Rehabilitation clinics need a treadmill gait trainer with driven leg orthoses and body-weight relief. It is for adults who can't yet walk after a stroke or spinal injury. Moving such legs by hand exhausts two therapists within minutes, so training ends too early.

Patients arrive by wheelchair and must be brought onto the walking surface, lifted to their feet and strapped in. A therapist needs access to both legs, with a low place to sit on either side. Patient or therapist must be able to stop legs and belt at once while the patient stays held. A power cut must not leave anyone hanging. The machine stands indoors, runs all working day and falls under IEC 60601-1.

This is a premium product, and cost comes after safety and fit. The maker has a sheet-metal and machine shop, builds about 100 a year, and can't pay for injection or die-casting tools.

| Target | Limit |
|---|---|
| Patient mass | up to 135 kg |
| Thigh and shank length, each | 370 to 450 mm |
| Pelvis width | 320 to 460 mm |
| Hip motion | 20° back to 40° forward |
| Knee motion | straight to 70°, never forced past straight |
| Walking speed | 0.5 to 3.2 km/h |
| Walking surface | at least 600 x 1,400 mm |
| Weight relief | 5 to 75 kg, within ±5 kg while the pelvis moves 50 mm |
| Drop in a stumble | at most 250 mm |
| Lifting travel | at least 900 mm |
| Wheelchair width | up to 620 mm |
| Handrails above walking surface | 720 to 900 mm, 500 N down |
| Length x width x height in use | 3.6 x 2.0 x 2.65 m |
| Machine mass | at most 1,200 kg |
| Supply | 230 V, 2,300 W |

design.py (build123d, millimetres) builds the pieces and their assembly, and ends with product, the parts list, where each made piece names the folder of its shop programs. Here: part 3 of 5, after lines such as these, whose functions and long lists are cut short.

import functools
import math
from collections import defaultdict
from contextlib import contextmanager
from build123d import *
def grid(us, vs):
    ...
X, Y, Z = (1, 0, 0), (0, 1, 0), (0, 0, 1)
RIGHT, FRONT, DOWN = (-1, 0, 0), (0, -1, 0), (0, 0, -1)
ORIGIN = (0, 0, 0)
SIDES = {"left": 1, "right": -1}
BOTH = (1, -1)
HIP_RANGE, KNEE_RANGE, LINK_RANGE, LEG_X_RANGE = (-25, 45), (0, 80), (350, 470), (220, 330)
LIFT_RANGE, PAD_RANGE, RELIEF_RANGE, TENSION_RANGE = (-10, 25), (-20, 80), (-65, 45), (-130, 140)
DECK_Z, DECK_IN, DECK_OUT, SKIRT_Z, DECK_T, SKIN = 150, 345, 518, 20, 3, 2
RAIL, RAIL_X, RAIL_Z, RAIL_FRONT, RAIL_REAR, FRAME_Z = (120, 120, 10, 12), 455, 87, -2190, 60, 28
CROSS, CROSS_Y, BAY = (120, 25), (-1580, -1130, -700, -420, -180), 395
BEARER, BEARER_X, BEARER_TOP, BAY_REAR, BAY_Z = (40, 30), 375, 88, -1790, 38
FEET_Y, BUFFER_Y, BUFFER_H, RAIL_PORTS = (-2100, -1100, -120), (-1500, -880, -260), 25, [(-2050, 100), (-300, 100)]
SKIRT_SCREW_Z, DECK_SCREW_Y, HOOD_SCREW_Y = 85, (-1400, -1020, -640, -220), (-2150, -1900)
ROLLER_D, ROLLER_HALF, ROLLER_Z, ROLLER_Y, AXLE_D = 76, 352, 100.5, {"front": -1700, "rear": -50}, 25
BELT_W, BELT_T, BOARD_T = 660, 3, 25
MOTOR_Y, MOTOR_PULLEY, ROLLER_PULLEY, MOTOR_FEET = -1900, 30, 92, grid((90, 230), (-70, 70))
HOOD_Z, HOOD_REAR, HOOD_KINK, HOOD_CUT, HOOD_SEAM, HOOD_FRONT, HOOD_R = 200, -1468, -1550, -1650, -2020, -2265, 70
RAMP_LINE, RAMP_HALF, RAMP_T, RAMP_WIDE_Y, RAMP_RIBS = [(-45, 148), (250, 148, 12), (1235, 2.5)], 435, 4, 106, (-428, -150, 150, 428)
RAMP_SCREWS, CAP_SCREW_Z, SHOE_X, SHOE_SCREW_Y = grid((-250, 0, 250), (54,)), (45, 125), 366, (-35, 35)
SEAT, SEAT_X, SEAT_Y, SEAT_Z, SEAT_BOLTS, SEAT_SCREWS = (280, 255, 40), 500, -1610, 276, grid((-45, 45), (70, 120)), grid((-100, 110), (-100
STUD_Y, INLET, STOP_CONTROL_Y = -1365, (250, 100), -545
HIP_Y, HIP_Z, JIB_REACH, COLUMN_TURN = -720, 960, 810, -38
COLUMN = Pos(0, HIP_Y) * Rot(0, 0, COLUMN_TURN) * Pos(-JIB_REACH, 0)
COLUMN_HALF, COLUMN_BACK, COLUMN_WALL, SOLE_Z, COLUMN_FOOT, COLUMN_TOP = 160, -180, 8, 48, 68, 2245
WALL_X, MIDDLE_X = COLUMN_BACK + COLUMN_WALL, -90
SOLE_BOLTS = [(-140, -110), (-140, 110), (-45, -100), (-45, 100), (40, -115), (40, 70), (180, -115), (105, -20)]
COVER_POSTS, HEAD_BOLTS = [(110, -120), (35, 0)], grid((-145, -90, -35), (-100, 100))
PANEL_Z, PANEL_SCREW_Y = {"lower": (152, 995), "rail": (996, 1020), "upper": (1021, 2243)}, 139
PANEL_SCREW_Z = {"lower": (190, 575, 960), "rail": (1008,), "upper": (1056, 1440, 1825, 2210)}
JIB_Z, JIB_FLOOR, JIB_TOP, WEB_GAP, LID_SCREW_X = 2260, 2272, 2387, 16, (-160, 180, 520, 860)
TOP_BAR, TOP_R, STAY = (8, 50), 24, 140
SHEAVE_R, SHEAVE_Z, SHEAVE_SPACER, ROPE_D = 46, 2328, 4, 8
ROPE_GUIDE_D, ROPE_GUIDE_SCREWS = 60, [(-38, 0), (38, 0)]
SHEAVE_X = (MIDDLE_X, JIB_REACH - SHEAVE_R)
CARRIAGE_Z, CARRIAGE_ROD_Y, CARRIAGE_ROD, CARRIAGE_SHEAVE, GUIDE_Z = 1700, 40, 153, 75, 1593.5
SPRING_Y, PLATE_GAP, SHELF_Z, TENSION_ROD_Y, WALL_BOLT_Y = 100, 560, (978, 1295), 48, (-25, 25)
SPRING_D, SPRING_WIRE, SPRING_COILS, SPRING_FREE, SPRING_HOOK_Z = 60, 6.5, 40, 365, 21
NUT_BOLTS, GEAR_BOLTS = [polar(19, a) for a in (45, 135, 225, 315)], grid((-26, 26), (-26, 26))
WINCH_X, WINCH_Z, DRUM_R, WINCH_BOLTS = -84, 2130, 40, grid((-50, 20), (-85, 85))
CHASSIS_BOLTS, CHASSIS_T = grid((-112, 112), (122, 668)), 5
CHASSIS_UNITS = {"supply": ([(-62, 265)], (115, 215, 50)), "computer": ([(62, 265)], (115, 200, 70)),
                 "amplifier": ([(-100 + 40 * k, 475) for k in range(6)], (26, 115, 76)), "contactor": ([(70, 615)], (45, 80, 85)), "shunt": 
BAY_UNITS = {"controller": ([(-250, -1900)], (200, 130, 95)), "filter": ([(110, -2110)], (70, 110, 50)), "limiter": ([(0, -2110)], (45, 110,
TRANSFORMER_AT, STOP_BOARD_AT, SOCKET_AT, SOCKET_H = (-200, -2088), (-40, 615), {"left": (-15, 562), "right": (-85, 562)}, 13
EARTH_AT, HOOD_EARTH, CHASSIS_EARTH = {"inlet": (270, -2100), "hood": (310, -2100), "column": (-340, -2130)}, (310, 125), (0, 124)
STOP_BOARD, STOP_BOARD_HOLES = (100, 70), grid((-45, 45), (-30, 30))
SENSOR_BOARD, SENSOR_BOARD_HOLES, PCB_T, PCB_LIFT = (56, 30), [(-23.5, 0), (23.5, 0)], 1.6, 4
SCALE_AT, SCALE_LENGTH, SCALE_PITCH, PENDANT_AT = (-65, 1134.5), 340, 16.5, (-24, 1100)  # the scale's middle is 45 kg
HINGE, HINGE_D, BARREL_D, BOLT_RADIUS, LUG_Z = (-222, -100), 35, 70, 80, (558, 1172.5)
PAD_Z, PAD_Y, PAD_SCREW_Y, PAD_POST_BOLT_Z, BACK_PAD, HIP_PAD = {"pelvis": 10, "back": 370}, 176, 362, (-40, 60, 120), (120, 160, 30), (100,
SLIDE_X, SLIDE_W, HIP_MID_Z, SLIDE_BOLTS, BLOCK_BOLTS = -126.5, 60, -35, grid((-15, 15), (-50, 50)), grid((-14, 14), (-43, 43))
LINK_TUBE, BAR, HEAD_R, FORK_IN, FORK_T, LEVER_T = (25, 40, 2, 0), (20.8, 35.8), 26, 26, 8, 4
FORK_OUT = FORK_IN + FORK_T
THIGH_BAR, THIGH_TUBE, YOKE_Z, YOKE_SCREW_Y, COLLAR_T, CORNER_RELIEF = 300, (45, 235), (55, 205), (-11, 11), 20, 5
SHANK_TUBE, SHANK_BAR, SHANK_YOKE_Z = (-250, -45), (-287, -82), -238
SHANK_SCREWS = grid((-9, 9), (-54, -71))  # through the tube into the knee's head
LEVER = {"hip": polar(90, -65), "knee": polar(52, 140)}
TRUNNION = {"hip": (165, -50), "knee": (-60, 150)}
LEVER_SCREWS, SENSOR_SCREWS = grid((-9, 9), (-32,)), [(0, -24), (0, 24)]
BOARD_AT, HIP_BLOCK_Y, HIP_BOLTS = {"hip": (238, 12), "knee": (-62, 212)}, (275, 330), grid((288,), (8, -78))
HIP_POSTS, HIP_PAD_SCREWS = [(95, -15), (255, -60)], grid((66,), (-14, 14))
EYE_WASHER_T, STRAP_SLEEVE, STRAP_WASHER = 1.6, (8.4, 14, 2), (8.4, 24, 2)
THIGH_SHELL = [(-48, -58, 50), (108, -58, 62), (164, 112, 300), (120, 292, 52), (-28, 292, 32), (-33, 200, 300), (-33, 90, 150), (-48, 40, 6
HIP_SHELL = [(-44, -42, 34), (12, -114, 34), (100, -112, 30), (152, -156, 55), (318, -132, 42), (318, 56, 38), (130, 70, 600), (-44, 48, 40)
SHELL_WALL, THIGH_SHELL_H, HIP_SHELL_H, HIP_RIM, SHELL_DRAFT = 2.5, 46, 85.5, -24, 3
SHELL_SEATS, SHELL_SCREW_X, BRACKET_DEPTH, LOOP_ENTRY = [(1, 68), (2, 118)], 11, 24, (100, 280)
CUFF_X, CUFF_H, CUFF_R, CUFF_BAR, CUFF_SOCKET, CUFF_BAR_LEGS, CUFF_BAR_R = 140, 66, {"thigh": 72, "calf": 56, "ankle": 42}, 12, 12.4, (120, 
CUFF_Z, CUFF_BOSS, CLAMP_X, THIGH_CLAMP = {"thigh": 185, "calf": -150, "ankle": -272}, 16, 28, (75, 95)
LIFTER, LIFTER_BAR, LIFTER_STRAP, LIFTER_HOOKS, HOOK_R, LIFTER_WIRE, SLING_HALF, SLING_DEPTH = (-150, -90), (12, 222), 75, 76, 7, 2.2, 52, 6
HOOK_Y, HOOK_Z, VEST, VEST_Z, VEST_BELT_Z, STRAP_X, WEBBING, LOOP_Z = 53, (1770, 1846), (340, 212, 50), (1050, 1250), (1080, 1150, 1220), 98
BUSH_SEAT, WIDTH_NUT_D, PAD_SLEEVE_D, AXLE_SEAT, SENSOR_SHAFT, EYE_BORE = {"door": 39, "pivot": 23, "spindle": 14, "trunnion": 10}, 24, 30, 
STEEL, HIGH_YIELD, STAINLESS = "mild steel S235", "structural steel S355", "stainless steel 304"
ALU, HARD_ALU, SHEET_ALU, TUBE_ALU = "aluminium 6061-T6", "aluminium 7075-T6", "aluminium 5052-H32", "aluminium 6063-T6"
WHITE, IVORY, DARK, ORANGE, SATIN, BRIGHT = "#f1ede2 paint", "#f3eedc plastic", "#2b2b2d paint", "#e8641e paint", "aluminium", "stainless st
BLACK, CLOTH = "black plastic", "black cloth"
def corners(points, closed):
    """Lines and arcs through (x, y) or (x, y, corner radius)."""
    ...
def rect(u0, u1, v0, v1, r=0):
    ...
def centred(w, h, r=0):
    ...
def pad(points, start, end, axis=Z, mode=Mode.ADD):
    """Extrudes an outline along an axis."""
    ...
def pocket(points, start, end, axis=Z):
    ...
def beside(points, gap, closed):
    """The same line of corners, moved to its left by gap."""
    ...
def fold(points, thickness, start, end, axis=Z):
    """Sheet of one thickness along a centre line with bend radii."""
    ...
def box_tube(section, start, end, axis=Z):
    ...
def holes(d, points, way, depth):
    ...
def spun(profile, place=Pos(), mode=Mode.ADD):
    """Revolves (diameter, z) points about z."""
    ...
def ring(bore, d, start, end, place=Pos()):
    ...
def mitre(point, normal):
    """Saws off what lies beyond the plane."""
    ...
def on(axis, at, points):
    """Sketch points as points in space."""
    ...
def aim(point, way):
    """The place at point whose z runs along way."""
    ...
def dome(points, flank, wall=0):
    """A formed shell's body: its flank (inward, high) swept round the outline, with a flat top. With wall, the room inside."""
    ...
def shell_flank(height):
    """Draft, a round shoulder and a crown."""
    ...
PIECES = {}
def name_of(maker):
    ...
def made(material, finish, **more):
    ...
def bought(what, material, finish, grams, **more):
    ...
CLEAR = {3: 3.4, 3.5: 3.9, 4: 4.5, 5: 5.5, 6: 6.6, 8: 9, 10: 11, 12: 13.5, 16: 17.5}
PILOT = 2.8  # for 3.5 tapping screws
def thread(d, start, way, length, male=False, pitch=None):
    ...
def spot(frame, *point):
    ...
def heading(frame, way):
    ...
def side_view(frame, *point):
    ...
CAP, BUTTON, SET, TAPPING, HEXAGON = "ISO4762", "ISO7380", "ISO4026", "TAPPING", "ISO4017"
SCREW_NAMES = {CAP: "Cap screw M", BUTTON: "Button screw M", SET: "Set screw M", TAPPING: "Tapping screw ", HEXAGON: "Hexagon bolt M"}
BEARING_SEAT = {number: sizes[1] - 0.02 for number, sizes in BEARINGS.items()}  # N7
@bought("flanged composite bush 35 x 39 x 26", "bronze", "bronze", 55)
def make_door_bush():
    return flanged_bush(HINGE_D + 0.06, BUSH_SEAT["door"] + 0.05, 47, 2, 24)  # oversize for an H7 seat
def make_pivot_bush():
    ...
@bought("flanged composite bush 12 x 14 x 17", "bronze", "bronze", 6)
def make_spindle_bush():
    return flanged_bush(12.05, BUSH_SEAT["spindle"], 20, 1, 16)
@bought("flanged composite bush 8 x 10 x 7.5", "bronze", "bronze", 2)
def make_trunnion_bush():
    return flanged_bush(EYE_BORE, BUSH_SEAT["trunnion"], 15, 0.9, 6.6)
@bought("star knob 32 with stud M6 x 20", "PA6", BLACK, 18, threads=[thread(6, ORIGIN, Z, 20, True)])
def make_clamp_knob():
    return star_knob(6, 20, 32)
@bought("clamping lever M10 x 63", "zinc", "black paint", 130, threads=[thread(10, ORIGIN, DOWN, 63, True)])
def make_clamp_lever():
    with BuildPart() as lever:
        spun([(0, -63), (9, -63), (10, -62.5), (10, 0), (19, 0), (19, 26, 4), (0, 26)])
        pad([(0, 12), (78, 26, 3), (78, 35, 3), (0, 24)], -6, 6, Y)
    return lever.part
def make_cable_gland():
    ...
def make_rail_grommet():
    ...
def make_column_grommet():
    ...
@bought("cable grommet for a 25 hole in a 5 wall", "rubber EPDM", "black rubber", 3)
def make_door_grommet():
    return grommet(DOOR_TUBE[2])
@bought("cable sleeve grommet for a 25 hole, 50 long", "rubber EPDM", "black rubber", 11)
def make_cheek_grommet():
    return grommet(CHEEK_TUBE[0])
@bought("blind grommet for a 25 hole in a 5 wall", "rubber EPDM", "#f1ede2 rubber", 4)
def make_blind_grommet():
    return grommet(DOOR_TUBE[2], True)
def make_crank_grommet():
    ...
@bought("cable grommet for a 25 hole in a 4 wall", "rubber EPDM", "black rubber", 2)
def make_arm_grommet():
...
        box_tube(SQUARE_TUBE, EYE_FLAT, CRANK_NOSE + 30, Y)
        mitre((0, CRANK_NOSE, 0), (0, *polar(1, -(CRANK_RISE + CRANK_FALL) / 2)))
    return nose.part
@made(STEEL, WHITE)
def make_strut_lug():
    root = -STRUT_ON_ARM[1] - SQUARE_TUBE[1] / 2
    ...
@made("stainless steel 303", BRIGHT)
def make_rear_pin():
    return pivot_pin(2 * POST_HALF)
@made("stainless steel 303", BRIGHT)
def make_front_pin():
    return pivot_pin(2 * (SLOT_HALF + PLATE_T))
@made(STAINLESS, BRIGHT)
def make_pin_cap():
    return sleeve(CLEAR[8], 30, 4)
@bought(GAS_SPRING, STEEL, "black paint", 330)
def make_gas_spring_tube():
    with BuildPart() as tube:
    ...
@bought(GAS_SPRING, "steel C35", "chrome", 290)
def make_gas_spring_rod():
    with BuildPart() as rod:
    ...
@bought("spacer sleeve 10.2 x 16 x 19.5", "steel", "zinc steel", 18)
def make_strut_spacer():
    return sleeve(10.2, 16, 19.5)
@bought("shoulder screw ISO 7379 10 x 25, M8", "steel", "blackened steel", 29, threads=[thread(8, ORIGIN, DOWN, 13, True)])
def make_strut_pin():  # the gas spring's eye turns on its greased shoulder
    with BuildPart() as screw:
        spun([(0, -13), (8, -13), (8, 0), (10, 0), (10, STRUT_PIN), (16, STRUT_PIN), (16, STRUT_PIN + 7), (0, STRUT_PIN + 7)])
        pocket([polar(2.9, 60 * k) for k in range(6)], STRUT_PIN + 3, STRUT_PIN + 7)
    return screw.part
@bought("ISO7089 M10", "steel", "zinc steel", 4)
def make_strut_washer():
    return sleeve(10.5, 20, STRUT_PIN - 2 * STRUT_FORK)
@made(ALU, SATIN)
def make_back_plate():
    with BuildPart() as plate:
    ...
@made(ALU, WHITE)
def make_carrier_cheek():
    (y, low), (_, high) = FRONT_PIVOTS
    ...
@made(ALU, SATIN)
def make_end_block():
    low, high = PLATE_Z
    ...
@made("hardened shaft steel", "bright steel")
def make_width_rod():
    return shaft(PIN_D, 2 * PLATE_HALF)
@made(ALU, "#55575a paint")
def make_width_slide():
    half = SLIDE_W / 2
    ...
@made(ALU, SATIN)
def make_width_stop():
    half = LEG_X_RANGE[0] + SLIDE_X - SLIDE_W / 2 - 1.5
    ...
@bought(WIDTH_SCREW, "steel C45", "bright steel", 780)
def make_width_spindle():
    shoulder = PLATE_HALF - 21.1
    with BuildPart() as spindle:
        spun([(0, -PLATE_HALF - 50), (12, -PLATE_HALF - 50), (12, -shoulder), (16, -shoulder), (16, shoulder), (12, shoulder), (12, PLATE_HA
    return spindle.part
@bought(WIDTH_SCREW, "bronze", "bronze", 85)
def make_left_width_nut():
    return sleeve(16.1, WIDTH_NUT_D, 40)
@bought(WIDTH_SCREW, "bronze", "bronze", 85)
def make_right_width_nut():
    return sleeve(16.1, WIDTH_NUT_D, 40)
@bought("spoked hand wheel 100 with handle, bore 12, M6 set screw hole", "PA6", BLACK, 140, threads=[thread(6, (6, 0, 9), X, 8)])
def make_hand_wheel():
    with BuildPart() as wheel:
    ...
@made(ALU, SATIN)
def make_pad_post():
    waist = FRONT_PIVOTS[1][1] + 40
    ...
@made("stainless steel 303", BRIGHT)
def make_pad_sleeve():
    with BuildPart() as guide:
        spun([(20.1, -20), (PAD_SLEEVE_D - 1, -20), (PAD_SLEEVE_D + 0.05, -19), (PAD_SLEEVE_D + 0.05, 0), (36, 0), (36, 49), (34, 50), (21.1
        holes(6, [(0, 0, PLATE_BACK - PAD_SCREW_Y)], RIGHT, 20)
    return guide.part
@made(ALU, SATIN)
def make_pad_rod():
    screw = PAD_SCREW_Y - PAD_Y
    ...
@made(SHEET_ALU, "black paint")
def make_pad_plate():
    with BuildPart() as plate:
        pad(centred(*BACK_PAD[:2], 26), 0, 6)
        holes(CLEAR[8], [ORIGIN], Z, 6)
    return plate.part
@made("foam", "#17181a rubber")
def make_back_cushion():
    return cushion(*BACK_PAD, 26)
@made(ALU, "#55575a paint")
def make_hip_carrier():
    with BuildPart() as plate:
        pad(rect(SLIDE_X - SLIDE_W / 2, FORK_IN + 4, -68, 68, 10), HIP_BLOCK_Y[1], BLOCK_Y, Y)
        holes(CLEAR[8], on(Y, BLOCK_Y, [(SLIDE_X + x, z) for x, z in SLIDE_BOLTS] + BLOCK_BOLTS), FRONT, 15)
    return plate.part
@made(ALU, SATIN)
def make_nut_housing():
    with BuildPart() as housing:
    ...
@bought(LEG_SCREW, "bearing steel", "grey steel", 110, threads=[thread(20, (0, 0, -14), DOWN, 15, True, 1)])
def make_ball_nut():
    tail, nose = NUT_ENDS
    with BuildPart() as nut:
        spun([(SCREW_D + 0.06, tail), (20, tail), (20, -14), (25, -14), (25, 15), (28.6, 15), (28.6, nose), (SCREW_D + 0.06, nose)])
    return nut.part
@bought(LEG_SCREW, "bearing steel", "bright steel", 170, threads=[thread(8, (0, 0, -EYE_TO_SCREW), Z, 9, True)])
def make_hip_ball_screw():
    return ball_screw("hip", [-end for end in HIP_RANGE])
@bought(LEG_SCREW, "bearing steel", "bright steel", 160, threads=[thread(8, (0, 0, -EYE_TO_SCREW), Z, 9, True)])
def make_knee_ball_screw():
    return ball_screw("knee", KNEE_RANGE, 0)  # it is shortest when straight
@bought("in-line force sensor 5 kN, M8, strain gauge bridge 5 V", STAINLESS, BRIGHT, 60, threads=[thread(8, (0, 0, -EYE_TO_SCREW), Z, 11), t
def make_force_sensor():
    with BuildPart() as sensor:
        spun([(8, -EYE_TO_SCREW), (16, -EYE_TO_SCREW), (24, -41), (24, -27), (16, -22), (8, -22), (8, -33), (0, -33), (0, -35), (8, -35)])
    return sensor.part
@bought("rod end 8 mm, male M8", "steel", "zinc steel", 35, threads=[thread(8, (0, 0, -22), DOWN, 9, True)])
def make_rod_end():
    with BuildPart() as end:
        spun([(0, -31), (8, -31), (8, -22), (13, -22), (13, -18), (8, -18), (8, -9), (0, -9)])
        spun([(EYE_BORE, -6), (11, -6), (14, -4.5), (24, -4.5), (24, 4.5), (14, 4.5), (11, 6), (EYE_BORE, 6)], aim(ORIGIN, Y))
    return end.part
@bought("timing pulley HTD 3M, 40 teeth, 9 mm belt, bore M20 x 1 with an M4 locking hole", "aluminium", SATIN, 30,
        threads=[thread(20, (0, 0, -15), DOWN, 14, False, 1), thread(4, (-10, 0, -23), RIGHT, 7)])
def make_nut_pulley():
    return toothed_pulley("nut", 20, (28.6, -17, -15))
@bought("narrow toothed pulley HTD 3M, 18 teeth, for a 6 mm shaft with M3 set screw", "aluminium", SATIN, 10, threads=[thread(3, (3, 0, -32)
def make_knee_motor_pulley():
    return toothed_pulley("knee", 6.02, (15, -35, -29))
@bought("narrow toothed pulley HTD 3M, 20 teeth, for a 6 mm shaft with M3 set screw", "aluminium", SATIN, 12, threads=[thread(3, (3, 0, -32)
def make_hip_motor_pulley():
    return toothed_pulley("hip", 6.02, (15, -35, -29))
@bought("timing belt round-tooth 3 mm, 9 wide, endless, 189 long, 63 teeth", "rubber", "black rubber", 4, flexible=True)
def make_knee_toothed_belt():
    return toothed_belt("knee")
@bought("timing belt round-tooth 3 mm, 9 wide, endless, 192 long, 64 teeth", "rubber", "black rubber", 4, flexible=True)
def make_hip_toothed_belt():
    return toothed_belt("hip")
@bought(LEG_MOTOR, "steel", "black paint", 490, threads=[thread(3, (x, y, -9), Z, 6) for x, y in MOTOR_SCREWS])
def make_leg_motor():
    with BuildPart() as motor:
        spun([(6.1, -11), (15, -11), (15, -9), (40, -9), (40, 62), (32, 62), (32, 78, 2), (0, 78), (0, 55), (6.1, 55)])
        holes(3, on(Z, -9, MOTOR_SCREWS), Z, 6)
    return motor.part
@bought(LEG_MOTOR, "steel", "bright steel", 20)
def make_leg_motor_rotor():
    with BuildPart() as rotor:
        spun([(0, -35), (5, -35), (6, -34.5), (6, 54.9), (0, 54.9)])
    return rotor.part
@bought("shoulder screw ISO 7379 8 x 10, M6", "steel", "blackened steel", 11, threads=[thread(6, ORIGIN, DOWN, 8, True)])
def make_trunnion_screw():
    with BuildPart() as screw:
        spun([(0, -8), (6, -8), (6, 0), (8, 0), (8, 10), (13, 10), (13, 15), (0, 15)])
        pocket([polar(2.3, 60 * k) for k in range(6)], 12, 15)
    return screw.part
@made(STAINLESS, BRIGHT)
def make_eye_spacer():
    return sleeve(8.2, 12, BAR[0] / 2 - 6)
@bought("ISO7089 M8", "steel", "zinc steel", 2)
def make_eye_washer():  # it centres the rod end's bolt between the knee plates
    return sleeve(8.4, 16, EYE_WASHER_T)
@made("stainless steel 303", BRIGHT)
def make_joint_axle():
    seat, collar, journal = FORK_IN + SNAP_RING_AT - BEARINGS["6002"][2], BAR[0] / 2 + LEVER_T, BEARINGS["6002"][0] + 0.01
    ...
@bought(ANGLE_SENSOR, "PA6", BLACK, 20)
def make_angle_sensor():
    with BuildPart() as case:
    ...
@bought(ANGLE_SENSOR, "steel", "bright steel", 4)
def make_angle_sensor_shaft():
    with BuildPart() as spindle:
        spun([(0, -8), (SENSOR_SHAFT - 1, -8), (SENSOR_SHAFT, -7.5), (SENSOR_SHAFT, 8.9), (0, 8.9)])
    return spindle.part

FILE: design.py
def lever(joint):
    y, z = LEVER[joint]
    outline = {"hip": [(-20, 20, 19), (16, 20, 14), (y + 22, z - 12, 12), (y - 8, z - 12, 12), (-20, -40, 10)],
               "knee": [(20, 16, 16), (y - 1, z + 14, 11), (y - 16, z + 2, 11), (-18, -42, 6), (20, -42, 6)]}[joint]
    with BuildPart() as plate:
        pad(outline, -LEVER_T / 2, LEVER_T / 2, X)
        holes(AXLE_SEAT + 0.2, [(-2, 0, 0)], X, LEVER_T)
        holes(EYE_BORE, [(-2, y, z)], X, LEVER_T)
        holes(6.2, on(X, -2, LEVER_SCREWS), X, LEVER_T)
    return plate.part


@made(STAINLESS, BRIGHT)
def make_hip_lever():
    return lever("hip")


@made(STAINLESS, BRIGHT)
def make_knee_lever():
    return lever("knee")


def link_outline(length):
    w = BAR[1] / 2
    return [(-w, -length, 3), (w, -length, 3), (w, -36, 30), (HEAD_R, -14, 30), (HEAD_R, HEAD_R, 25), (-HEAD_R, HEAD_R, 25), (-HEAD_R, -14, 30), (-w, -36, 30)]


def link_bar(length, lock=None):
    """A flat bar with a joint's head; lock is the stretch that the clamp screw bears on, whose ends are the stops."""
    t, w = BAR[0] / 2, BAR[1] / 2
    with BuildPart() as bar:
        pad(link_outline(length), -t, t, X)
        holes(AXLE_SEAT, [(-t, 0, 0)], X, BAR[0])
        holes(6, on(X, -t, LEVER_SCREWS), X, BAR[0])
        if lock:
            pocket(rect(w - 2, w + 5, lock[0] - 3, lock[1] + 3), -t, t, X)
            holes(5.5, [(0, -w, -60 - 30 * k) for k in range(6)], Y, 5)  # length marks
    return bar.part


@made(HARD_ALU, SATIN)
def make_thigh_bar():
    return link_bar(THIGH_BAR, (YOKE_Z[1] - LINK_RANGE[1], YOKE_Z[1] - LINK_RANGE[0]))


@made(ALU, SATIN)
def make_shank_head():
    with BuildPart() as head:
        add(link_bar(80))
        holes(6, on(X, -BAR[0] / 2, SHANK_SCREWS), X, BAR[0])
    return head.part


SHANK_BAR_OUTLINE = rect(-BAR[1] / 2, BAR[1] / 2, *SHANK_BAR, 3)


@made(ALU, SATIN)
def make_shank_bar():
    t, w = BAR[0] / 2, BAR[1] / 2
    with BuildPart() as bar:
        pad(SHANK_BAR_OUTLINE, -t, t, X)
        pocket(rect(w - 2, w + 5, SHANK_YOKE_Z - 3, SHANK_YOKE_Z + LINK_RANGE[1] - LINK_RANGE[0] + 3), -t, t, X)
    return bar.part


def link_tube(span, screw_z):
    with BuildPart() as tube:
        box_tube(LINK_TUBE, *span)
        holes(CLEAR[6], [(0, 0, screw_z)], Y, 25)
    return tube.part


@made(TUBE_ALU, SATIN)
def make_thigh_tube():
    return link_tube(THIGH_TUBE, YOKE_Z[1])


@made(TUBE_ALU, SATIN)
def make_shank_tube():
    with BuildPart() as tube:
        add(link_tube(SHANK_TUBE, SHANK_YOKE_Z))
        holes(6.4, on(X, -LINK_TUBE[0] / 2, SHANK_SCREWS), X, LINK_TUBE[0])
    return tube.part


def collar_window(section):
    """The window's size, and the places of its drilled corners."""
    w, h = section[0] + 0.3, section[1] + 0.3
    return (w, h), centred(w - 2.4, h - 2.4)


def collar(outline, inside=LINK_TUBE):
    size, reliefs = collar_window(inside)
    pad(outline, -COLLAR_T / 2, COLLAR_T / 2)
    pocket(centred(*size), -COLLAR_T, COLLAR_T)
    holes(CORNER_RELIEF, on(Z, -COLLAR_T / 2, reliefs), Z, COLLAR_T)


@made(ALU, SATIN)
def make_thigh_yoke():
    with BuildPart() as yoke:
        collar(rect(-FORK_IN, FORK_IN, -27, 28, 5))
        holes(5, [(-FORK_IN, y, 0) for y in YOKE_SCREW_Y], X, 2 * FORK_IN)
        holes(6, [ORIGIN], Y, 30)
    return yoke.part


@made(ALU, SATIN)
def make_shank_yoke():
    with BuildPart() as yoke:
        collar(rect(-21, 21, -29, 30, 5))
        holes(6, [ORIGIN], Y, 30)
    return yoke.part


def square(u, v):
    """The socket of a cuff bar, in which it slides and can't turn."""
    return [(u + du, v + dv) for du, dv in centred(CUFF_SOCKET, CUFF_SOCKET)]


@made(ALU, SATIN)
def make_thigh_clamp():
    y = THIGH_CLAMP[0]
    with BuildPart() as clamp:
        collar([(-21, -29, 5), (21, -29, 5), (21, 28, 5), (15, 36, 10), (15, y + 16, 6), (-15, y + 16, 6), (-15, 36, 10), (-21, 28, 5)])
        pocket(square(0, y), -COLLAR_T, COLLAR_T)
        holes(6, [(0, y, 0)], Y, 20)
    return clamp.part


def cuff_clamp(inside):
    with BuildPart() as clamp:
        collar(rect(-21, CLAMP_X + 16, -29, 29, 5), inside)
        pocket(square(CLAMP_X, 0), -30, 30, Y)
        holes(6, [(CLAMP_X, 0, 0)], X, 20)
    return clamp.part


@made(ALU, SATIN)
def make_calf_clamp():
    return cuff_clamp(LINK_TUBE)


@made(ALU, SATIN)
def make_ankle_clamp():
    return cuff_clamp(BAR)


@made(ALU, SATIN)
def make_lifter_arm():
    tip = LIFTER[0] - 16
    with BuildPart() as arm:
        collar([(21, 29, 5), (-21, 29, 5), (-21, -28, 5), (-9, -45, 10), (-9, tip, 4), (9, tip, 4), (9, -45, 10), (21, -28, 5)])
        holes(LIFTER_BAR[0] + 0.2, [(-10, LIFTER[0], 0)], X, 20)
        holes(6, [(0, LIFTER[0], 0)], FRONT, 20)
    return arm.part


def fork_plate(joint, outline):
    """A side plate with the seats of the joint's bearing and the actuator's trunnion."""
    pad(outline, -FORK_T / 2, FORK_T / 2, X)
    fork_holes(BEARING_SEAT["6002"], [(0, 0)])
    fork_holes(BUSH_SEAT["trunnion"], [TRUNNION[joint]])
    fork_holes(4, SENSOR_SCREWS)
    fork_holes(3, [(BOARD_AT[joint][0] + y, BOARD_AT[joint][1]) for y, _ in SENSOR_BOARD_HOLES])


def fork_holes(d, points):
    holes(d, on(X, -FORK_T / 2, points), X, FORK_T)


@made(ALU, SATIN)
def make_hip_plate():
    with BuildPart() as plate:
        fork_plate("hip", [(-32, -32, 30), (75, -32, 30), (150, -82, 30), (303, -92, 10), (303, 34, 20), (-32, 32, 30)])
        fork_holes(CLEAR[8], HIP_BOLTS)
        fork_holes(4, HIP_POSTS)
        fork_holes(5, HIP_PAD_SCREWS)
        pocket(rect(112, 195, -28, 16, 14), -FORK_T, FORK_T, X)
    return plate.part


@made(ALU, SATIN)
def make_hip_block():
    with BuildPart() as block:
        pad(rect(-FORK_IN, FORK_IN, HIP_MID_Z - 55, HIP_MID_Z + 55, 3), *HIP_BLOCK_Y, Y)
        holes(38, [(0, HIP_BLOCK_Y[0], HIP_MID_Z + 3)], Y, 34)  # room for the screw's tail
        holes(8, on(X, -FORK_IN, HIP_BOLTS), X, 2 * FORK_IN)
        holes(8, [(x, HIP_BLOCK_Y[1], HIP_MID_Z + z) for x, z in BLOCK_BOLTS], FRONT, 21)
    return block.part


def shell_seat(edge, along):
    """A place on the thigh shell's front seam, from the knee: z points outward."""
    (f0, z0, _), (f1, z1, _) = THIGH_SHELL[edge], THIGH_SHELL[edge + 1]
    run = Vector(0, f0 - f1, z1 - z0).normalized()
    return aim(Vector(0, -f0, z0) + run * along, (0, -run.Z, run.Y))


def shell_screws():
    return [shell_seat(*seat) * Rot(0, s * SHELL_DRAFT, 0) * Pos(s * SHELL_SCREW_X, 0) for seat in SHELL_SEATS for s in BOTH]


BRACKET_SCREWS = [side_view(shell_seat(*seat), 0, 0, -BRACKET_DEPTH) for seat in SHELL_SEATS]


@made(ALU, SATIN)
def make_knee_plate():
    with BuildPart() as plate:
        fork_plate("knee", [(30, -32, 28), (30, 20, 20), (20, 45, 20), (20, 232, 8), (-119, 236, 10), (-119, 200, 10), (-80, 170, 15), (-80, 125, 15), (-24, 80, 20),
                            (-24, 35, 12), (-114, 28, 10), (-110, 0, 10), (-30, -32, 20)])
        fork_holes(CLEAR[5], grid(YOKE_SCREW_Y, YOKE_Z))
        fork_holes(CLEAR[3.5], BRACKET_SCREWS)
        pocket(rect(-35, 5, 112, 185, 14), -FORK_T, FORK_T, X)
    return plate.part


@made("PA12", "white plastic")
def make_shell_bracket():
    crest = -SHELL_WALL / math.cos(math.radians(SHELL_DRAFT))
    eave = crest - 18 * math.tan(math.radians(SHELL_DRAFT))
    with BuildPart() as bracket:
        pad([(0, crest), (18, eave), (FORK_IN, -14), (FORK_IN, -31), (-FORK_IN, -31), (-FORK_IN, -14), (-18, eave)], -7, 7, Y)
        for s in BOTH:
            holes(PILOT, [(s * FORK_IN, 0, -BRACKET_DEPTH)], (-s, 0, 0), 12)
            wall = Rot(0, s * SHELL_DRAFT, 0)
            holes(PILOT, [spot(wall, s * SHELL_SCREW_X, 0, 0)], heading(wall, DOWN), 15)
    return bracket.part


SHELL_FRAME = Plane(ORIGIN, x_dir=FRONT, z_dir=RIGHT).location
THIGH_NOTCHES = {"thigh bar": (rect(-60, 26, 245, 310), 21),
                 "shank": ([(-70, 26), (-25, 26), (26, -30), (26, -75), (-70, -75)], 17),
                 "cuff clamp": (rect(-60, -20, THIGH_CLAMP[1] - 14, THIGH_CLAMP[1] + 14), 22),
                 "length clamp": (rect(-60, -20, YOKE_Z[1] - 8, YOKE_Z[1] + 8), 6),
                 "cable loops": (rect(LOOP_ENTRY[0] - 14, LOOP_ENTRY[0] + 14, 255, 310), 11)}
HIP_NOTCHES = {"thigh": ([(-70, 5), (0, 5), (128, -90), (128, -170), (-70, -170)], 73),
               "hip block": (rect(290, 340, HIP_MID_Z - 58, HIP_MID_Z + 58), FORK_IN + 2 - HIP_RIM),
               "cable": (rect(215, 245, -170, -120), 36)}


def thigh_form(outer, wall=0):
    """The half that faces -x, lying on its seam: the outer one has a boss over the knee's sensor, the inner one a raised pad."""
    top = THIGH_SHELL_H + 7
    if outer:
        flank = beside([(45.5, 15), (42, top, 9), (0, top)], wall, False)
        rise = Solid.revolve(Plane.XZ * Face(corners(flank + [(0, flank[0][1])], True)), 360, Axis.Z)
    else:
        rise = dome(rect(48, 108, 62, 204, 28), [(0, top - 12), (7, top, 7), (14, top)], wall)
    return dome(THIGH_SHELL, shell_flank(THIGH_SHELL_H), wall) + rise


def hip_form(wall=0):
    return dome(HIP_SHELL, shell_flank(HIP_SHELL_H), wall)


@functools.cache
def thigh_shell(outer):
    with BuildPart() as shell:
        add(thigh_form(outer))
        add(thigh_form(outer, SHELL_WALL), mode=Mode.SUBTRACT)
        mitre((0, 0, 0.3), DOWN)
        for outline, depth in THIGH_NOTCHES.values():
            pocket(outline, 0, depth)
        for place in shell_screws()[1::2]:
            place = SHELL_FRAME.inverse() * place
            holes(CLEAR[3.5], [spot(place, 0, 0, 2)], heading(place, DOWN), 7)
    return shell.part


@made("ABS", IVORY)
def make_right_outer_shell():
    return thigh_shell(True)


@made("ABS", IVORY)
def make_left_outer_shell():
    return mirror(thigh_shell(True), Plane.YZ)


@made("ABS", IVORY)
def make_left_inner_shell():
    return thigh_shell(False)


@made("ABS", IVORY)
def make_right_inner_shell():
    return mirror(thigh_shell(False), Plane.YZ)


@functools.cache
def hip_shell():
    with BuildPart() as shell:
        add(hip_form())
        add(hip_form(SHELL_WALL), mode=Mode.SUBTRACT)
        mitre(ORIGIN, DOWN)
        for outline, depth in HIP_NOTCHES.values():
            pocket(outline, 0, depth)
        holes(CLEAR[4], on(Z, HIP_SHELL_H + 1, HIP_POSTS), DOWN, 6)
    return shell.part


@made("ABS", IVORY)
def make_left_hip_shell():
    return hip_shell()


@made("ABS", IVORY)
def make_right_hip_shell():
    return mirror(hip_shell(), Plane.YZ)


@made("ABS", IVORY)
def make_hip_guard():  # it closes the hip shell toward the patient
    with BuildPart() as guard:
        pad([(82, -110, 6), (102, -113, 20), (152, -156, 55), (266, -139, 6), (266, 59, 6), (130, 69, 300), (82, 63, 6)], -1, 1, X)
        holes(CLEAR[4], on(X, -1, HIP_POSTS), X, 2)
        holes(15, on(X, -1, [TRUNNION["hip"]]), X, 2)
    return guard.part


@made(SHEET_ALU, "black paint")
def make_hip_pad_plate():
    with BuildPart() as plate:
        pad([(-50, -45, 26), (50, -45, 26), (78, -24, 6), (78, 24, 6), (50, 45, 26), (-50, 45, 26)], 0, 6)
        holes(CLEAR[5], on(Z, 0, HIP_PAD_SCREWS), Z, 6)
        holes(34, [ORIGIN], Z, 6)
    return plate.part


@made("foam", "#17181a rubber")
def make_hip_cushion():
    return cushion(*HIP_PAD, 26)


@made("fabric", CLOTH)
def make_pelvis_strap():  # its buckle is left off
    """Screwed to the hip frame; its free end lies over the hip shell."""
    with BuildPart() as strap:
        fold([(-FORK_OUT - 1, -12), (-FORK_OUT - 1, 61, 10), (64, 61, 22), (64, -430)], 2, -WEBBING / 2, WEBBING / 2, Y)
        holes(STRAP_SLEEVE[1], [(-FORK_OUT, 0, HIP_BOLTS[0][1])], RIGHT, 2)
    return strap.part


@bought("spacer sleeve 8.4 x 14 x 2", "steel", "zinc steel", 2)
def make_strap_sleeve():  # the hip plate's screw clamps on it, not on the webbing
    return sleeve(*STRAP_SLEEVE)


@bought("large washer ISO 7093 M8, 24 x 2", "steel", "zinc steel", 6)
def make_strap_washer():
    return sleeve(*STRAP_WASHER)


CUFF_BAR_PATH = [(0, CUFF_BAR_LEGS[0]), (0, 0, CUFF_BAR_R), (CUFF_BAR_LEGS[1], 0)]


@made("wear steel 450 HB", "nickel")
def make_cuff_bar():
    with BuildPart() as bar:
        fold(CUFF_BAR_PATH, CUFF_BAR, -CUFF_BAR / 2, CUFF_BAR / 2)
    return bar.part


def cuff_hoop(which):
    r = CUFF_R[which]
    with BuildPart() as hoop:
        ring(2 * r + 8, 2 * r + 14, -CUFF_H / 2 + 3, CUFF_H / 2 - 3)
        mitre(ORIGIN, FRONT)
        pad([(r + 4.5, -14), (r + 34, -14, 8), (r + 34, 14, 8), (r + 4.5, 14)], -14, 14, X)
        pocket(square(r + CUFF_BOSS, 0), -14, 14, X)
        holes(8, [(0, r + CUFF_BOSS, 0)], Y, 20)
    return hoop.part


@bought("knurled heat-set insert M6, 8 x 10", "brass", "brass", 2, threads=[thread(6, ORIGIN, Z, 10)])
def make_cuff_insert():
    return sleeve(6, 8, 10)


def cuff_band(which):
    with BuildPart() as band:
        with BuildSketch(Plane.XZ):
            with Locations((CUFF_R[which] + 2, 0)):
                Rectangle(4, CUFF_H)
        revolve(axis=Axis.Z, revolution_arc=350)
    return band.part


@made("PA12", BLACK)
def make_thigh_hoop():
    return cuff_hoop("thigh")


@made("PA12", BLACK)
def make_calf_hoop():
    return cuff_hoop("calf")


@made("PA12", BLACK)
def make_ankle_hoop():
    return cuff_hoop("ankle")


@made("fabric", CLOTH)
def make_thigh_band():
    return cuff_band("thigh")


@made("fabric", CLOTH)
def make_calf_band():
    return cuff_band("calf")


@made("fabric", CLOTH)
def make_ankle_band():
    return cuff_band("ankle")


@bought("cam buckle for a cuff band 66 x 4", "acetal (POM)", "#2a2a2c plastic", 14)
def make_cuff_buckle():
    with BuildPart() as buckle:
        pad([(-20, 0), (20, 0), (22, 13, 2), (4, 9), (-20, 9, 3)], -22, 22, Y)
        pad(centred(31, CUFF_H + 6, 3), -6.5, 1.5)
        pocket(centred(44, CUFF_H), -4.7, -0.4)
    return buckle.part


@made("steel C45", "black paint")
def make_lifter_bar():
    return shaft(*LIFTER_BAR, 6)


@bought("large washer ISO 7093 M6, 18 x 1.6", "steel", "zinc steel", 3)
def make_lifter_washer():  # it keeps the straps on the bar
    return sleeve(6.4, 18, 1.6)


@made("fabric", CLOTH)
def make_lifter_strap():
    end = -LIFTER_STRAP - 6
    with BuildPart() as strap:
        fold([(-1.2, end), (-1.2, -40, 20), (-7, -12, 20), (-7, 7, 7), (7, 7, 7), (7, -12, 20), (1.2, -40, 20), (1.2, end)], 2, -12.5, 12.5, X)
        holes(5, [(0, -5, 1 - LIFTER_STRAP)], Y, 10)
    return strap.part


@bought("tension spring 2.2 x 17 x 90 with crossed eyes, 2 N/mm", "stainless spring steel 301", BRIGHT, 42)
def make_lifter_spring():
    coils = [(17 - LIFTER_WIRE * (k % 2), -HOOK_R - 2 * k) for k in range(32)]
    with BuildPart() as spring:
        spun([(0, -HOOK_R), *coils, (0, HOOK_R - LIFTER_HOOKS)])
        with Locations(aim(ORIGIN, X), aim((0, 0, -LIFTER_HOOKS), Y)):
            Torus(HOOK_R, LIFTER_WIRE / 2)
    return spring.part


@made("fabric", CLOTH)
def make_foot_sling():
    with BuildPart() as sling:
        fold([(-SLING_HALF, 6), (-SLING_HALF, -SLING_DEPTH, 30), (SLING_HALF, -SLING_DEPTH, 30), (SLING_HALF, 6)], 2, -25, 25, Y)
        holes(LIFTER_WIRE, [(-60, 0, 0)], X, 120)
    return sling.part


# ---------------------------------------------------------------- putting it together
PLACES, BODIES, JOINS, STEPS = defaultdict(list), defaultdict(list, frame=[]), [], [[]]
JOINTS, STOPS, LOOPS, COUPLES, DRIVES, SPRINGS, TOOLS = [], [], [], [], [], [], []
HALF_TURN, UPSIDE_DOWN = Rot(0, 0, 180), Rot(0, 180, 0)


def numbers(vector):
    return [round(v, 5) for v in vector]

class Site:
    """A frame on a body. Copies are put there in the order of assembly; way is the side that each comes from."""

    def __init__(self, body, frame=Pos()):
        self.body, self.frame = body, frame

    def at(self, place=Pos(), body=None):
        return Site(body or self.body, self.frame * place)

    def point(self, *point):
        return numbers(spot(self.frame, *point))

    def way(self, way):
        return numbers(heading(self.frame, way).normalized())

    def approach(self, way, travel):
        if isinstance(way, str):
            return {"in_place": way}
        return {"path": [numbers(heading(self.frame, move)) for move in way]} if isinstance(way, list) else {"from": self.way(way), "travel": travel}

    def put(self, piece, place=Pos(), way=Z, travel=60, **joins):
        """way None: in one step with the copy before."""
        name = name_of(piece)
        PLACES[name].append(self.frame * place)
        copy = f"{name}-{len(PLACES[name])}"
        BODIES[self.body].append(copy)
        if way is None:
            STEPS[-1][-1]["put"].append(copy)
        else:
            STEPS[-1].append({"put": [copy], **self.approach(way, travel)})
        for how, others in joins.items():
            JOINS.extend([copy, other, how] for other in ([others] if isinstance(others, str) else others))
        return copy

    def row(self, piece, places, way=Z, **joins):
        return [self.put(piece, place, None if k else way, **joins) for k, place in enumerate(places)]

    def screws(self, kind, d, length, points, way=Z, comes=None):
        name = f"{SCREW_NAMES[kind]}{d}x{length}"
        PIECES[name] = {"bought": f"{kind} {'' if kind == TAPPING else 'M'}{d}x{length}"}
        return self.row(name, [aim(p, way) for p in points], comes or way, travel=length + 5)

    def nuts(self, d, points, way=Z, comes=None, locking=True):
        name = f"{'Lock nut' if locking else 'Nut'} M{d}"
        PIECES[name] = {"bought": f"{'ISO10511' if locking else 'ISO4032'} M{d}"}
        return self.row(name, [aim(p, way) for p in points], comes or way, travel=25)

    def bearing(self, number, point, way, inner, outer):
        """inner and outer: the body of each ring and the copy that it is pressed to, if any."""
        for k, (ring_name, (body, seat)) in enumerate((("outer", outer), ("inner", inner))):
            name = f"Bearing {number} {ring_name}"
            special = {"6002": ("sealed ball bearing 6002 NR with snap ring, 15 x 32 x 9", (15, 15)), "71805": ("angular contact ball bearing 71805, 25 x 37 x 7", (11, 11)),
                       "7201": ("sealed angular contact ball bearing 7201 B, 12 x 32 x 10", (26, 10))}.get(number)
            PIECES[name] = {"bought": special[0], "material": "bearing steel", "finish": "bright steel", "grams": special[1][k]} if special else {"bought": f"BEARING {number}"}
            copy = self.at(body=body).put(name, aim(point, way), None if k else way, **({"press": seat} if seat else {}))
        return copy

    def joint(self, name, kind, place=Pos(), axis=X, **more):
        """A new body of the joint's name."""
        child = self.at(place, name)
        JOINTS.append({"name": name, "type": kind, "on": self.body, "moves": name, "at": child.point(*ORIGIN), "axis": child.way(axis), **more})
        child.entry = JOINTS[-1]
        return child

    def ends_on(self, low, high, suffix=""):
        span = self.entry["range"][suffix[1:]] if suffix else self.entry["range"]
        STOPS.extend({"joint": self.body + suffix, "at": end, "between": list(pair)} for end, pair in zip(span, (low, high)))

    @contextmanager
    def group(self, name, way=Z, travel=150):
        """What is put inside is built aside, and comes in as one."""
        STEPS.append([])
        yield
        steps = STEPS.pop()
        STEPS[0].append({"group": name, "steps": steps})
        STEPS[-1].append({"put": ["@" + name], **self.approach(way, travel)})


def drive(site, by, rated, peak, speed, brake=False):
    DRIVES.append({"joint": site.body, "by": list(by), "rated": rated, "peak": peak, "speed": speed, "brake": brake})


def handed(s, turn=HALF_TURN):
    return Pos() if s > 0 else turn


FLOOR = Site("frame")
TOWER = FLOOR.at(COLUMN)
CHASSIS = TOWER.at(Plane.YZ.offset(WALL_X).location)
RELIEF = TOWER.at(Pos(MIDDLE_X, 0))
SITES = {}


def fit_units(site, table, makers, z, screw):
    for (ats, size), maker in zip(table.values(), makers):
        site.row(maker, [Pos(*at, z) for at in ats])
        site.screws(BUTTON, 4, screw, on(Z, z + 2, [p for at in ats for p in ears(size, at)]))


def fit_treadmill():
    rails = FLOOR.row(make_side_rail, [Pos(s * RAIL_X, 0, RAIL_Z) for s in BOTH])
    FLOOR.row(make_cross_member, [Pos(0, y, FRAME_Z + CROSS[1] / 2) for y in CROSS_Y], weld=rails)
    FLOOR.put(make_bay_floor, weld=rails)
    FLOOR.put(make_front_plate, way=FRONT, weld=rails)
    FLOOR.put(make_rear_plate, weld=rails)
    for s, rail in zip(BOTH, rails):
        bearer = FLOOR.put(make_deck_bearer, Pos(s * BEARER_X, 0, BEARER_TOP - BEARER[1] / 2), weld=rail)
        FLOOR.put(make_tension_lug, Pos(s * BEARER_X, BAY_REAR, BEARER_TOP), weld=bearer)
    FLOOR.put(make_outrigger, COLUMN, RIGHT, weld=rails[1])
    FLOOR.row(make_levelling_foot, [Pos(*p) for p in grid((-RAIL_X, RAIL_X), FEET_Y)] + [COLUMN * Pos(-140, 0)], DOWN)
    mounts = grid((-BEARER_X, BEARER_X), BUFFER_Y)
    FLOOR.row(make_deck_mount, [Pos(*p, BEARER_TOP) for p in mounts])
    with FLOOR.group("belt unit", Z, 250):
        belt = FLOOR.put(make_running_belt, aim((-BELT_W / 2, ROLLER_Y["front"], ROLLER_Z), X))
        FLOOR.put(make_running_deck, Pos(0, 0, BEARER_TOP + BUFFER_H), X, 2 * BAY)
        for end, y in ROLLER_Y.items():
            fixed = FLOOR.at(Pos(0, y, ROLLER_Z))
            turning = SITES[end] = fixed.joint(f"{end} roller", "hinge", axis=RIGHT)
            with fixed.group(f"{end} roller", X, 2 * BAY):
                tube = turning.put(make_roller, aim(ORIGIN, X))
                if end == "front":
                    pulley = turning.put(make_roller_pulley, aim((ROLLER_HALF - 20, 0, 0), X), X, press=tube)
                axle = fixed.put(make_roller_axle, aim(ORIGIN, X), X)
                for s in BOTH:
                    fixed.bearing("6205", (s * (ROLLER_HALF - 17), 0, 0), (s, 0, 0), ("frame", axle), (turning.body, tube))
                    fixed.put(make_axle_circlip, aim((s * (ROLLER_HALF - 2), 0, 0), (s, 0, 0)), (s, 0, 0), snap=axle)
        ribbed = FLOOR.put(make_drive_belt, aim((ROLLER_HALF - 17.5, MOTOR_Y, ROLLER_Z), X), X)
    FLOOR.screws(BUTTON, 8, 35, on(Z, BEARER_TOP + BUFFER_H + BOARD_T, mounts))
    for way, head, plate, length in ((FRONT, BAY_REAR, BAY_REAR + 10, 110), (Y, RAIL_REAR, RAIL_REAR - 12, 130)):  # tension bolts and their jam nuts
        FLOOR.nuts(10, [(s * BEARER_X, plate, ROLLER_Z) for s in BOTH], tuple(-Vector(way)), Z, locking=False)
        FLOOR.screws(HEXAGON, 10, length, [(s * BEARER_X, head, ROLLER_Z) for s in BOTH], way)
    rotor = FLOOR.joint("belt motor", "hinge", Pos(0, MOTOR_Y, ROLLER_Z), RIGHT)
    motor = FLOOR.put(make_belt_motor, rotor.frame, [(-30, 0, 0), (0, 0, 200)]), rotor.put(make_belt_motor_rotor, way=None)
    FLOOR.screws(CAP, 8, 16, [(x, MOTOR_Y + y, BAY_Z + 6) for x, y in MOTOR_FEET])
    COUPLES.append({"follows": "rear roller", "drive": "front roller", "between": ["Roller-2", "Roller-1"], "belt": belt})
    COUPLES.append({"follows": rotor.body, "drive": "front roller", "between": [motor[1], pulley], "belt": ribbed})
    drive(SITES["front"], motor, 14, 28, 3900)  # 4.8 N m x 3.07; 3.2 km/h is 1240 degrees a second
    fit_units(FLOOR, BAY_UNITS, (make_belt_controller, make_mains_filter, make_inrush_limiter), BAY_Z, 10)
    FLOOR.row(make_earth_terminal, [Pos(*at, BAY_Z) * handed(at[0]) for at in EARTH_AT.values()])
    FLOOR.screws(CAP, 6, 10, on(Z, BAY_Z + 1, EARTH_AT.values()))
    for s, port in zip(BOTH, RAIL_PORTS):
        FLOOR.put(make_rail_grommet, aim((s * RAIL[0] / 2 - RAIL_X, *port), (s, 0, 0)), (s, 0, 0), snap=rails[1])
    FLOOR.put(make_transformer, Pos(*TRANSFORMER_AT, BAY_Z))
    FLOOR.screws(CAP, 8, 100, [(*TRANSFORMER_AT, BAY_Z + 90)])


def fit_sheave(site, name, point, pin=None):
    fixed = site.at(Pos(*point))
    turning = fixed.joint(name, "hinge", axis=Y)
    with fixed.group(name):
        wheel = turning.put(make_sheave, aim(ORIGIN, Y))
        fixed.put(make_sheave_spacer, aim((0, -SHEAVE_SPACER / 2, 0), Y), Y)
        for s in BOTH:
            fixed.bearing("6201", (0, s * SHEAVE_SPACER / 2, 0), (0, s, 0), (site.body, None), (name, wheel))
            fixed.put(make_sheave_spacer, aim((0, s * WEB_GAP, 0), (0, -s, 0)), (0, s, 0))
    if pin:
        fixed.put(pin, aim((0, -WEB_GAP - 10, 0), FRONT), [(0, -90, 0), (0, 0, -4), (0, -150, 0)])
    else:
        fixed.screws(CAP, 12, 70, [(0, -WEB_GAP - 10, 0)], FRONT)
    fixed.nuts(12, [(0, WEB_GAP + 10, 0)], Y, [(0, 18, 0), (0, 0, 150)])


def fit_column():
    with TOWER.group("column weldment"):
        sole = TOWER.put(make_column_sole)
        shell = TOWER.put(make_column, weld=sole)
        TOWER.row(make_panel_strip, [Pos(-8, s * PANEL_SCREW_Y) for s in BOTH], X, weld=shell)
        TOWER.put(make_column_head, weld=shell)
        TOWER.row(make_hinge_lug, [Pos(*HINGE, z) for z in LUG_Z], RIGHT, weld=shell)
    TOWER.screws(CAP, 16, 40, on(Z, COLUMN_FOOT, SOLE_BOLTS), comes=[(0, 0, 150), (400, 0, 0)])
    with CHASSIS.group("electrics"):
        CHASSIS.put(make_chassis_plate)
        fit_units(CHASSIS, CHASSIS_UNITS, (make_power_supply, make_computer, make_servo_amplifier, make_contactor, make_shunt_regulator), CHASSIS_T, 6)
        fit_board(CHASSIS.at(Pos(*STOP_BOARD_AT, CHASSIS_T)), make_stop_board, STOP_BOARD_HOLES)
        for at in SOCKET_AT.values():
            fit_socket(CHASSIS.at(Pos(*at, CHASSIS_T)))
    CHASSIS.screws(CAP, 6, 12, on(Z, CHASSIS_T, CHASSIS_BOLTS))
    CHASSIS.put(make_earth_terminal, Pos(*CHASSIS_EARTH, CHASSIS_T) * HALF_TURN)
    CHASSIS.screws(CAP, 6, 12, [(*CHASSIS_EARTH, CHASSIS_T + 1)])
    TOWER.row(make_cable_gland, [aim(p, FRONT) for p in on(Y, -COLUMN_HALF, SIDE_PORTS)], FRONT)
    TOWER.put(make_column_grommet, aim((COLUMN_BACK, *BACK_PORT), RIGHT), RIGHT, snap=shell)
    TOWER.put(make_crank_grommet, aim(CRANK_PORT, Y), Y, snap=shell)

    low, high = SHELF_Z
    plate = RELIEF.joint("spring tension", "slide", Pos(0, 0, CARRIAGE_Z - PLATE_GAP), Z, range=list(TENSION_RANGE))
    spindle = RELIEF.joint("tension screw", "hinge", Pos(0, 0, low), Z)
    rods = [(0, s * TENSION_ROD_Y) for s in BOTH]
    with RELIEF.group("tension drive", X):
        shelf = RELIEF.put(make_tension_shelf, Pos(0, 0, low))
        race = RELIEF.bearing("6201", (0, 0, low - 10), Z, (spindle.body, None), ("frame", shelf))
        RELIEF.row(make_tension_rod, [Pos(*p, low) for p in rods])
        RELIEF.screws(CAP, 8, 35, on(Z, low - 20, rods), DOWN)
        with plate.group("spring plate"):
            bar = plate.put(make_spring_plate)
            plate.row(make_pivot_bush, [Pos(*p) for p in rods], press=bar)
            nut, screw = plate.put(make_tension_nut), spindle.put(make_tension_screw, way=None, press=race)
            plate.screws(CAP, 5, 25, on(Z, 10, NUT_BOLTS))
            plate.row(make_spring_eye, [Pos(0, s * SPRING_Y) for s in BOTH])
        race = RELIEF.bearing("7201", (0, 0, high), Z, (spindle.body, screw), ("frame", None))  # it takes the springs' upward pull
        RELIEF.put(make_tension_shelf, Pos(0, 0, high) * Rot(180, 0, 0), press=race.replace("inner", "outer"))
        RELIEF.screws(CAP, 8, 35, on(Z, high + 20, rods))
        motor = RELIEF.put(make_tension_motor, Pos(0, 0, low - 20), DOWN), spindle.put(make_tension_motor_hub, Pos(0, 0, -20), None)
        RELIEF.screws(CAP, 5, 20, on(Z, low - 28, GEAR_BOLTS), DOWN)
    TOWER.screws(CAP, 10, 30, on(X, COLUMN_BACK, grid(WALL_BOLT_Y, (low - 10, high + 10))), RIGHT)
    COUPLES.append({"follows": spindle.body, "drive": plate.body, "ratio": -360 / 5, "between": [screw, nut], "unit": True})
    drive(plate, motor, 3300, 5000, 20, True)

    carriage = SITES["carriage"] = RELIEF.joint("relief", "slide", Pos(0, 0, CARRIAGE_Z), Z, range=list(RELIEF_RANGE), holds_by="load")
    rods = [(0, s * CARRIAGE_ROD_Y) for s in BOTH]
    with RELIEF.group("relief carriage", X):
        top = carriage.put(make_carriage_plate)
        carriage.row(make_carriage_cheek, [Pos(0, s * (WEB_GAP + 5)) for s in BOTH], weld=top)
        carriage.row(make_carriage_rod, [Pos(*p, -CARRIAGE_ROD) for p in rods], DOWN)
        carriage.screws(CAP, 8, 30, on(Z, 15, rods))
        fit_sheave(carriage, "relief sheave", (0, 0, CARRIAGE_SHEAVE))
        with RELIEF.group("carriage guide", DOWN):
            guide = RELIEF.put(make_guide_block, Pos(0, 0, GUIDE_Z))
            upper = RELIEF.row(make_pivot_bush, [Pos(*p, GUIDE_Z + 40) for p in rods], press=guide)
            lower = RELIEF.row(make_pivot_bush, [aim((*p, GUIDE_Z), DOWN) for p in rods], DOWN, press=guide)
        stop = carriage.put(make_carriage_stop, Pos(0, 0, -CARRIAGE_ROD), DOWN)
        carriage.screws(CAP, 8, 25, on(Z, -CARRIAGE_ROD - 12, rods), DOWN)
        carriage.row(make_spring_eye, [aim((0, s * SPRING_Y, 0), DOWN) for s in BOTH], DOWN)
    carriage.ends_on((top, upper[0]), (stop, lower[0]))
    TOWER.screws(CAP, 10, 30, on(X, COLUMN_BACK, grid(WALL_BOLT_Y, (GUIDE_Z + 20,))), RIGHT)
    for site, z in ((carriage, 7.5), (plate, -10)):  # pointers
        site.screws(CAP, 6, 40, [(0, -153, z)], FRONT)
    for s in BOTH:
        coil = plate.put(make_relief_spring, Pos(0, s * SPRING_Y, SPRING_HOOK_Z), X)
        SPRINGS.append({"copy": coil, "from": [plate.body, plate.point(0, s * SPRING_Y, SPRING_HOOK_Z)], "to": [carriage.body, carriage.point(0, s * SPRING_Y, -SPRING_HOOK_Z)]})

    drum = TOWER.joint("winch drum", "hinge", Pos(WINCH_X, 0, WINCH_Z), Y)
    drum.at(body="frame").put(make_winch, way=X)
    drum.put(make_winch_drum, way=None)
    TOWER.screws(CAP, 8, 16, [(WALL_X + 8, y, WINCH_Z + z) for y, z in WINCH_BOLTS], X)

    with TOWER.group("jib"):
        floor = TOWER.put(make_jib_floor)
        TOWER.row(make_jib_web, [Pos(0, s * (WEB_GAP + 5)) for s in BOTH], weld=floor)
        walls = [TOWER.put(make_jib_wall, Pos(0, 0, (JIB_FLOOR + JIB_TOP) / 2) * Rot(turn, 0, 0), weld=floor) for turn in (0, 180)]
        back = TOWER.put(make_jib_back, weld=[floor, *walls])
        z = JIB_TOP - TOP_BAR[1] / 2
        stays = [TOWER.put(make_frame_stay, Pos(COLUMN_BACK, 0, z) * HALF_TURN, weld=back),
                 TOWER.put(make_frame_stay, Pos(-40, COLUMN_HALF, z) * Rot(0, 0, 90), weld=walls[1])]
        FLOOR.put(make_top_frame, Pos(0, 0, z), weld=[*stays, walls[0]])
        TOWER.put(make_rope_guide, Pos(JIB_REACH, 0, JIB_Z), DOWN)
        TOWER.screws(BUTTON, 4, 12, [(JIB_REACH + x, y, JIB_Z - 5) for x, y in ROPE_GUIDE_SCREWS], DOWN)
        fit_sheave(TOWER, "column sheave", (SHEAVE_X[0], 0, SHEAVE_Z))
        fit_sheave(TOWER, "nose sheave", (SHEAVE_X[1], 0, SHEAVE_Z), make_load_pin)
    TOWER.screws(CAP, 12, 30, on(Z, JIB_FLOOR, HEAD_BOLTS))
    TOWER.put(make_jib_lid)
    TOWER.screws(BUTTON, 5, 12, on(Z, JIB_TOP + 3, grid(LID_SCREW_X, (-WEB_GAP - 5, WEB_GAP + 5))))


def fit_covers():
    for side, s in SIDES.items():
        FLOOR.put(f"{side.capitalize()} deck")
        FLOOR.screws(BUTTON, 5, 10, [(s * DECK_OUT, y, SKIRT_SCREW_Z) for y in DECK_SCREW_Y], (s, 0, 0))
        plinth = FLOOR.at(handed(s))
        with plinth.group(f"{side} plinth"):
            plinth.put(make_post_plinth)
            plinth.put(make_wheel_guide, Pos(SHOE_X, 0, DECK_Z) * handed(s))
            plinth.screws(BUTTON, 4, 12, [(SHOE_X, y, DECK_Z + 3) for y in SHOE_SCREW_Y])
            plinth.nuts(4, [(SHOE_X, y, DECK_Z - DECK_T) for y in SHOE_SCREW_Y], DOWN)
        FLOOR.put(make_rail_cap, Pos(0, RAIL_REAR, (DECK_Z + SKIRT_Z) / 2) * handed(s, UPSIDE_DOWN), Y)
        FLOOR.screws(BUTTON, 5, 12, [(s * BEARER_X, RAIL_REAR + 4, z) for z in CAP_SCREW_Z], Y)
        FLOOR.put(make_deck_stud, Pos(s * RAIL_X, STUD_Y, DECK_Z))
        FLOOR.screws(CAP, 10, 30, [(s * RAIL_X, STUD_Y, DECK_Z + 15)])
    with FLOOR.group("hood"):
        skirt = FLOOR.put(make_hood_skirt)
        nose = FLOOR.put(make_hood_nose, weld=skirt)
        top = FLOOR.put(make_hood_top, weld=skirt)
        FLOOR.put(make_hood_lip, way=Y, weld=top)
        FLOOR.put(make_hood_rib, Pos(0, HOOD_SEAM, HOOD_Z - DECK_T), DOWN, weld=[nose, top])
        stud = FLOOR.at(Pos(HOOD_EARTH[0], HOOD_FRONT, HOOD_EARTH[1]))
        stud.screws(BUTTON, 6, 12, [ORIGIN], FRONT)
        stud.put(make_earth_terminal, aim((0, DECK_T, 0), Y) * HALF_TURN, Y)
        stud.nuts(6, [(0, DECK_T + 1, 0)], Y)
    FLOOR.put(make_mains_inlet, aim((INLET[0], HOOD_FRONT, INLET[1]), FRONT), FRONT)
    FLOOR.screws(BUTTON, 3, 6, [(INLET[0] + s * 25, HOOD_FRONT - 3, INLET[1]) for s in BOTH], FRONT)
    for side, s in SIDES.items():
        FLOOR.screws(BUTTON, 5, 10, [(s * DECK_OUT, y, SKIRT_SCREW_Z) for y in HOOD_SCREW_Y], (s, 0, 0))
        site = FLOOR.at(Pos(0, SEAT_Y) * handed(s))
        seat = site.at(Pos(SEAT_X, 0, SEAT_Z))
        with site.group(f"{side} seat"):
            bracket = site.put(make_seat_bracket, Pos(DECK_OUT, 0))
            seat.put(make_seat_plate, weld=bracket)
            board = seat.put(make_seat_board)
            seat.screws(TAPPING, 3.5, 13, on(Z, -4, SEAT_SCREWS), DOWN)
            seat.put(make_seat_cushion, Pos(0, 0, 9), glue=board)
        site.screws(CAP, 8, 16, on(X, DECK_OUT + 4, SEAT_BOLTS), X)
    with FLOOR.group("ramp"):
        ramp = FLOOR.put(make_ramp)
        FLOOR.row(make_ramp_rib, [Pos(x, 0) for x in RAMP_RIBS], DOWN, weld=ramp)
        FLOOR.put(make_ramp_edge, Pos(0, RAMP_LINE[0][0] + 6, DECK_Z + 1), glue=ramp)
    FLOOR.screws(BUTTON, 6, 16, on(Z, DECK_Z, RAMP_SCREWS))
    TOWER.row(make_cover_post, [Pos(*p, COLUMN_FOOT) for p in COVER_POSTS], travel=150)
    TOWER.put(make_foot_cover, travel=200)
    TOWER.screws(BUTTON, 6, 12, on(Z, DECK_Z, COVER_POSTS))
    for which, piece in (("lower", make_lower_panel), ("rail", make_panel_rail), ("upper", make_upper_panel)):
        TOWER.put(piece, way=[(15, 0, 0), (0, 0, 10), (60, 0, 0)])
        TOWER.screws(BUTTON, 5, 12, on(X, 0, grid((-PANEL_SCREW_Y, PANEL_SCREW_Y), PANEL_SCREW_Z[which])), X)
    for piece, (x, z), screws in ((make_relief_scale, SCALE_AT, SCALE_SCREWS), (make_pendant, PENDANT_AT, PENDANT_SCREWS)):
        TOWER.put(piece, aim((x, -COLUMN_HALF, z), FRONT), FRONT)
        TOWER.screws(BUTTON, 4, 10, on(Y, -COLUMN_HALF - 2, screws), FRONT)
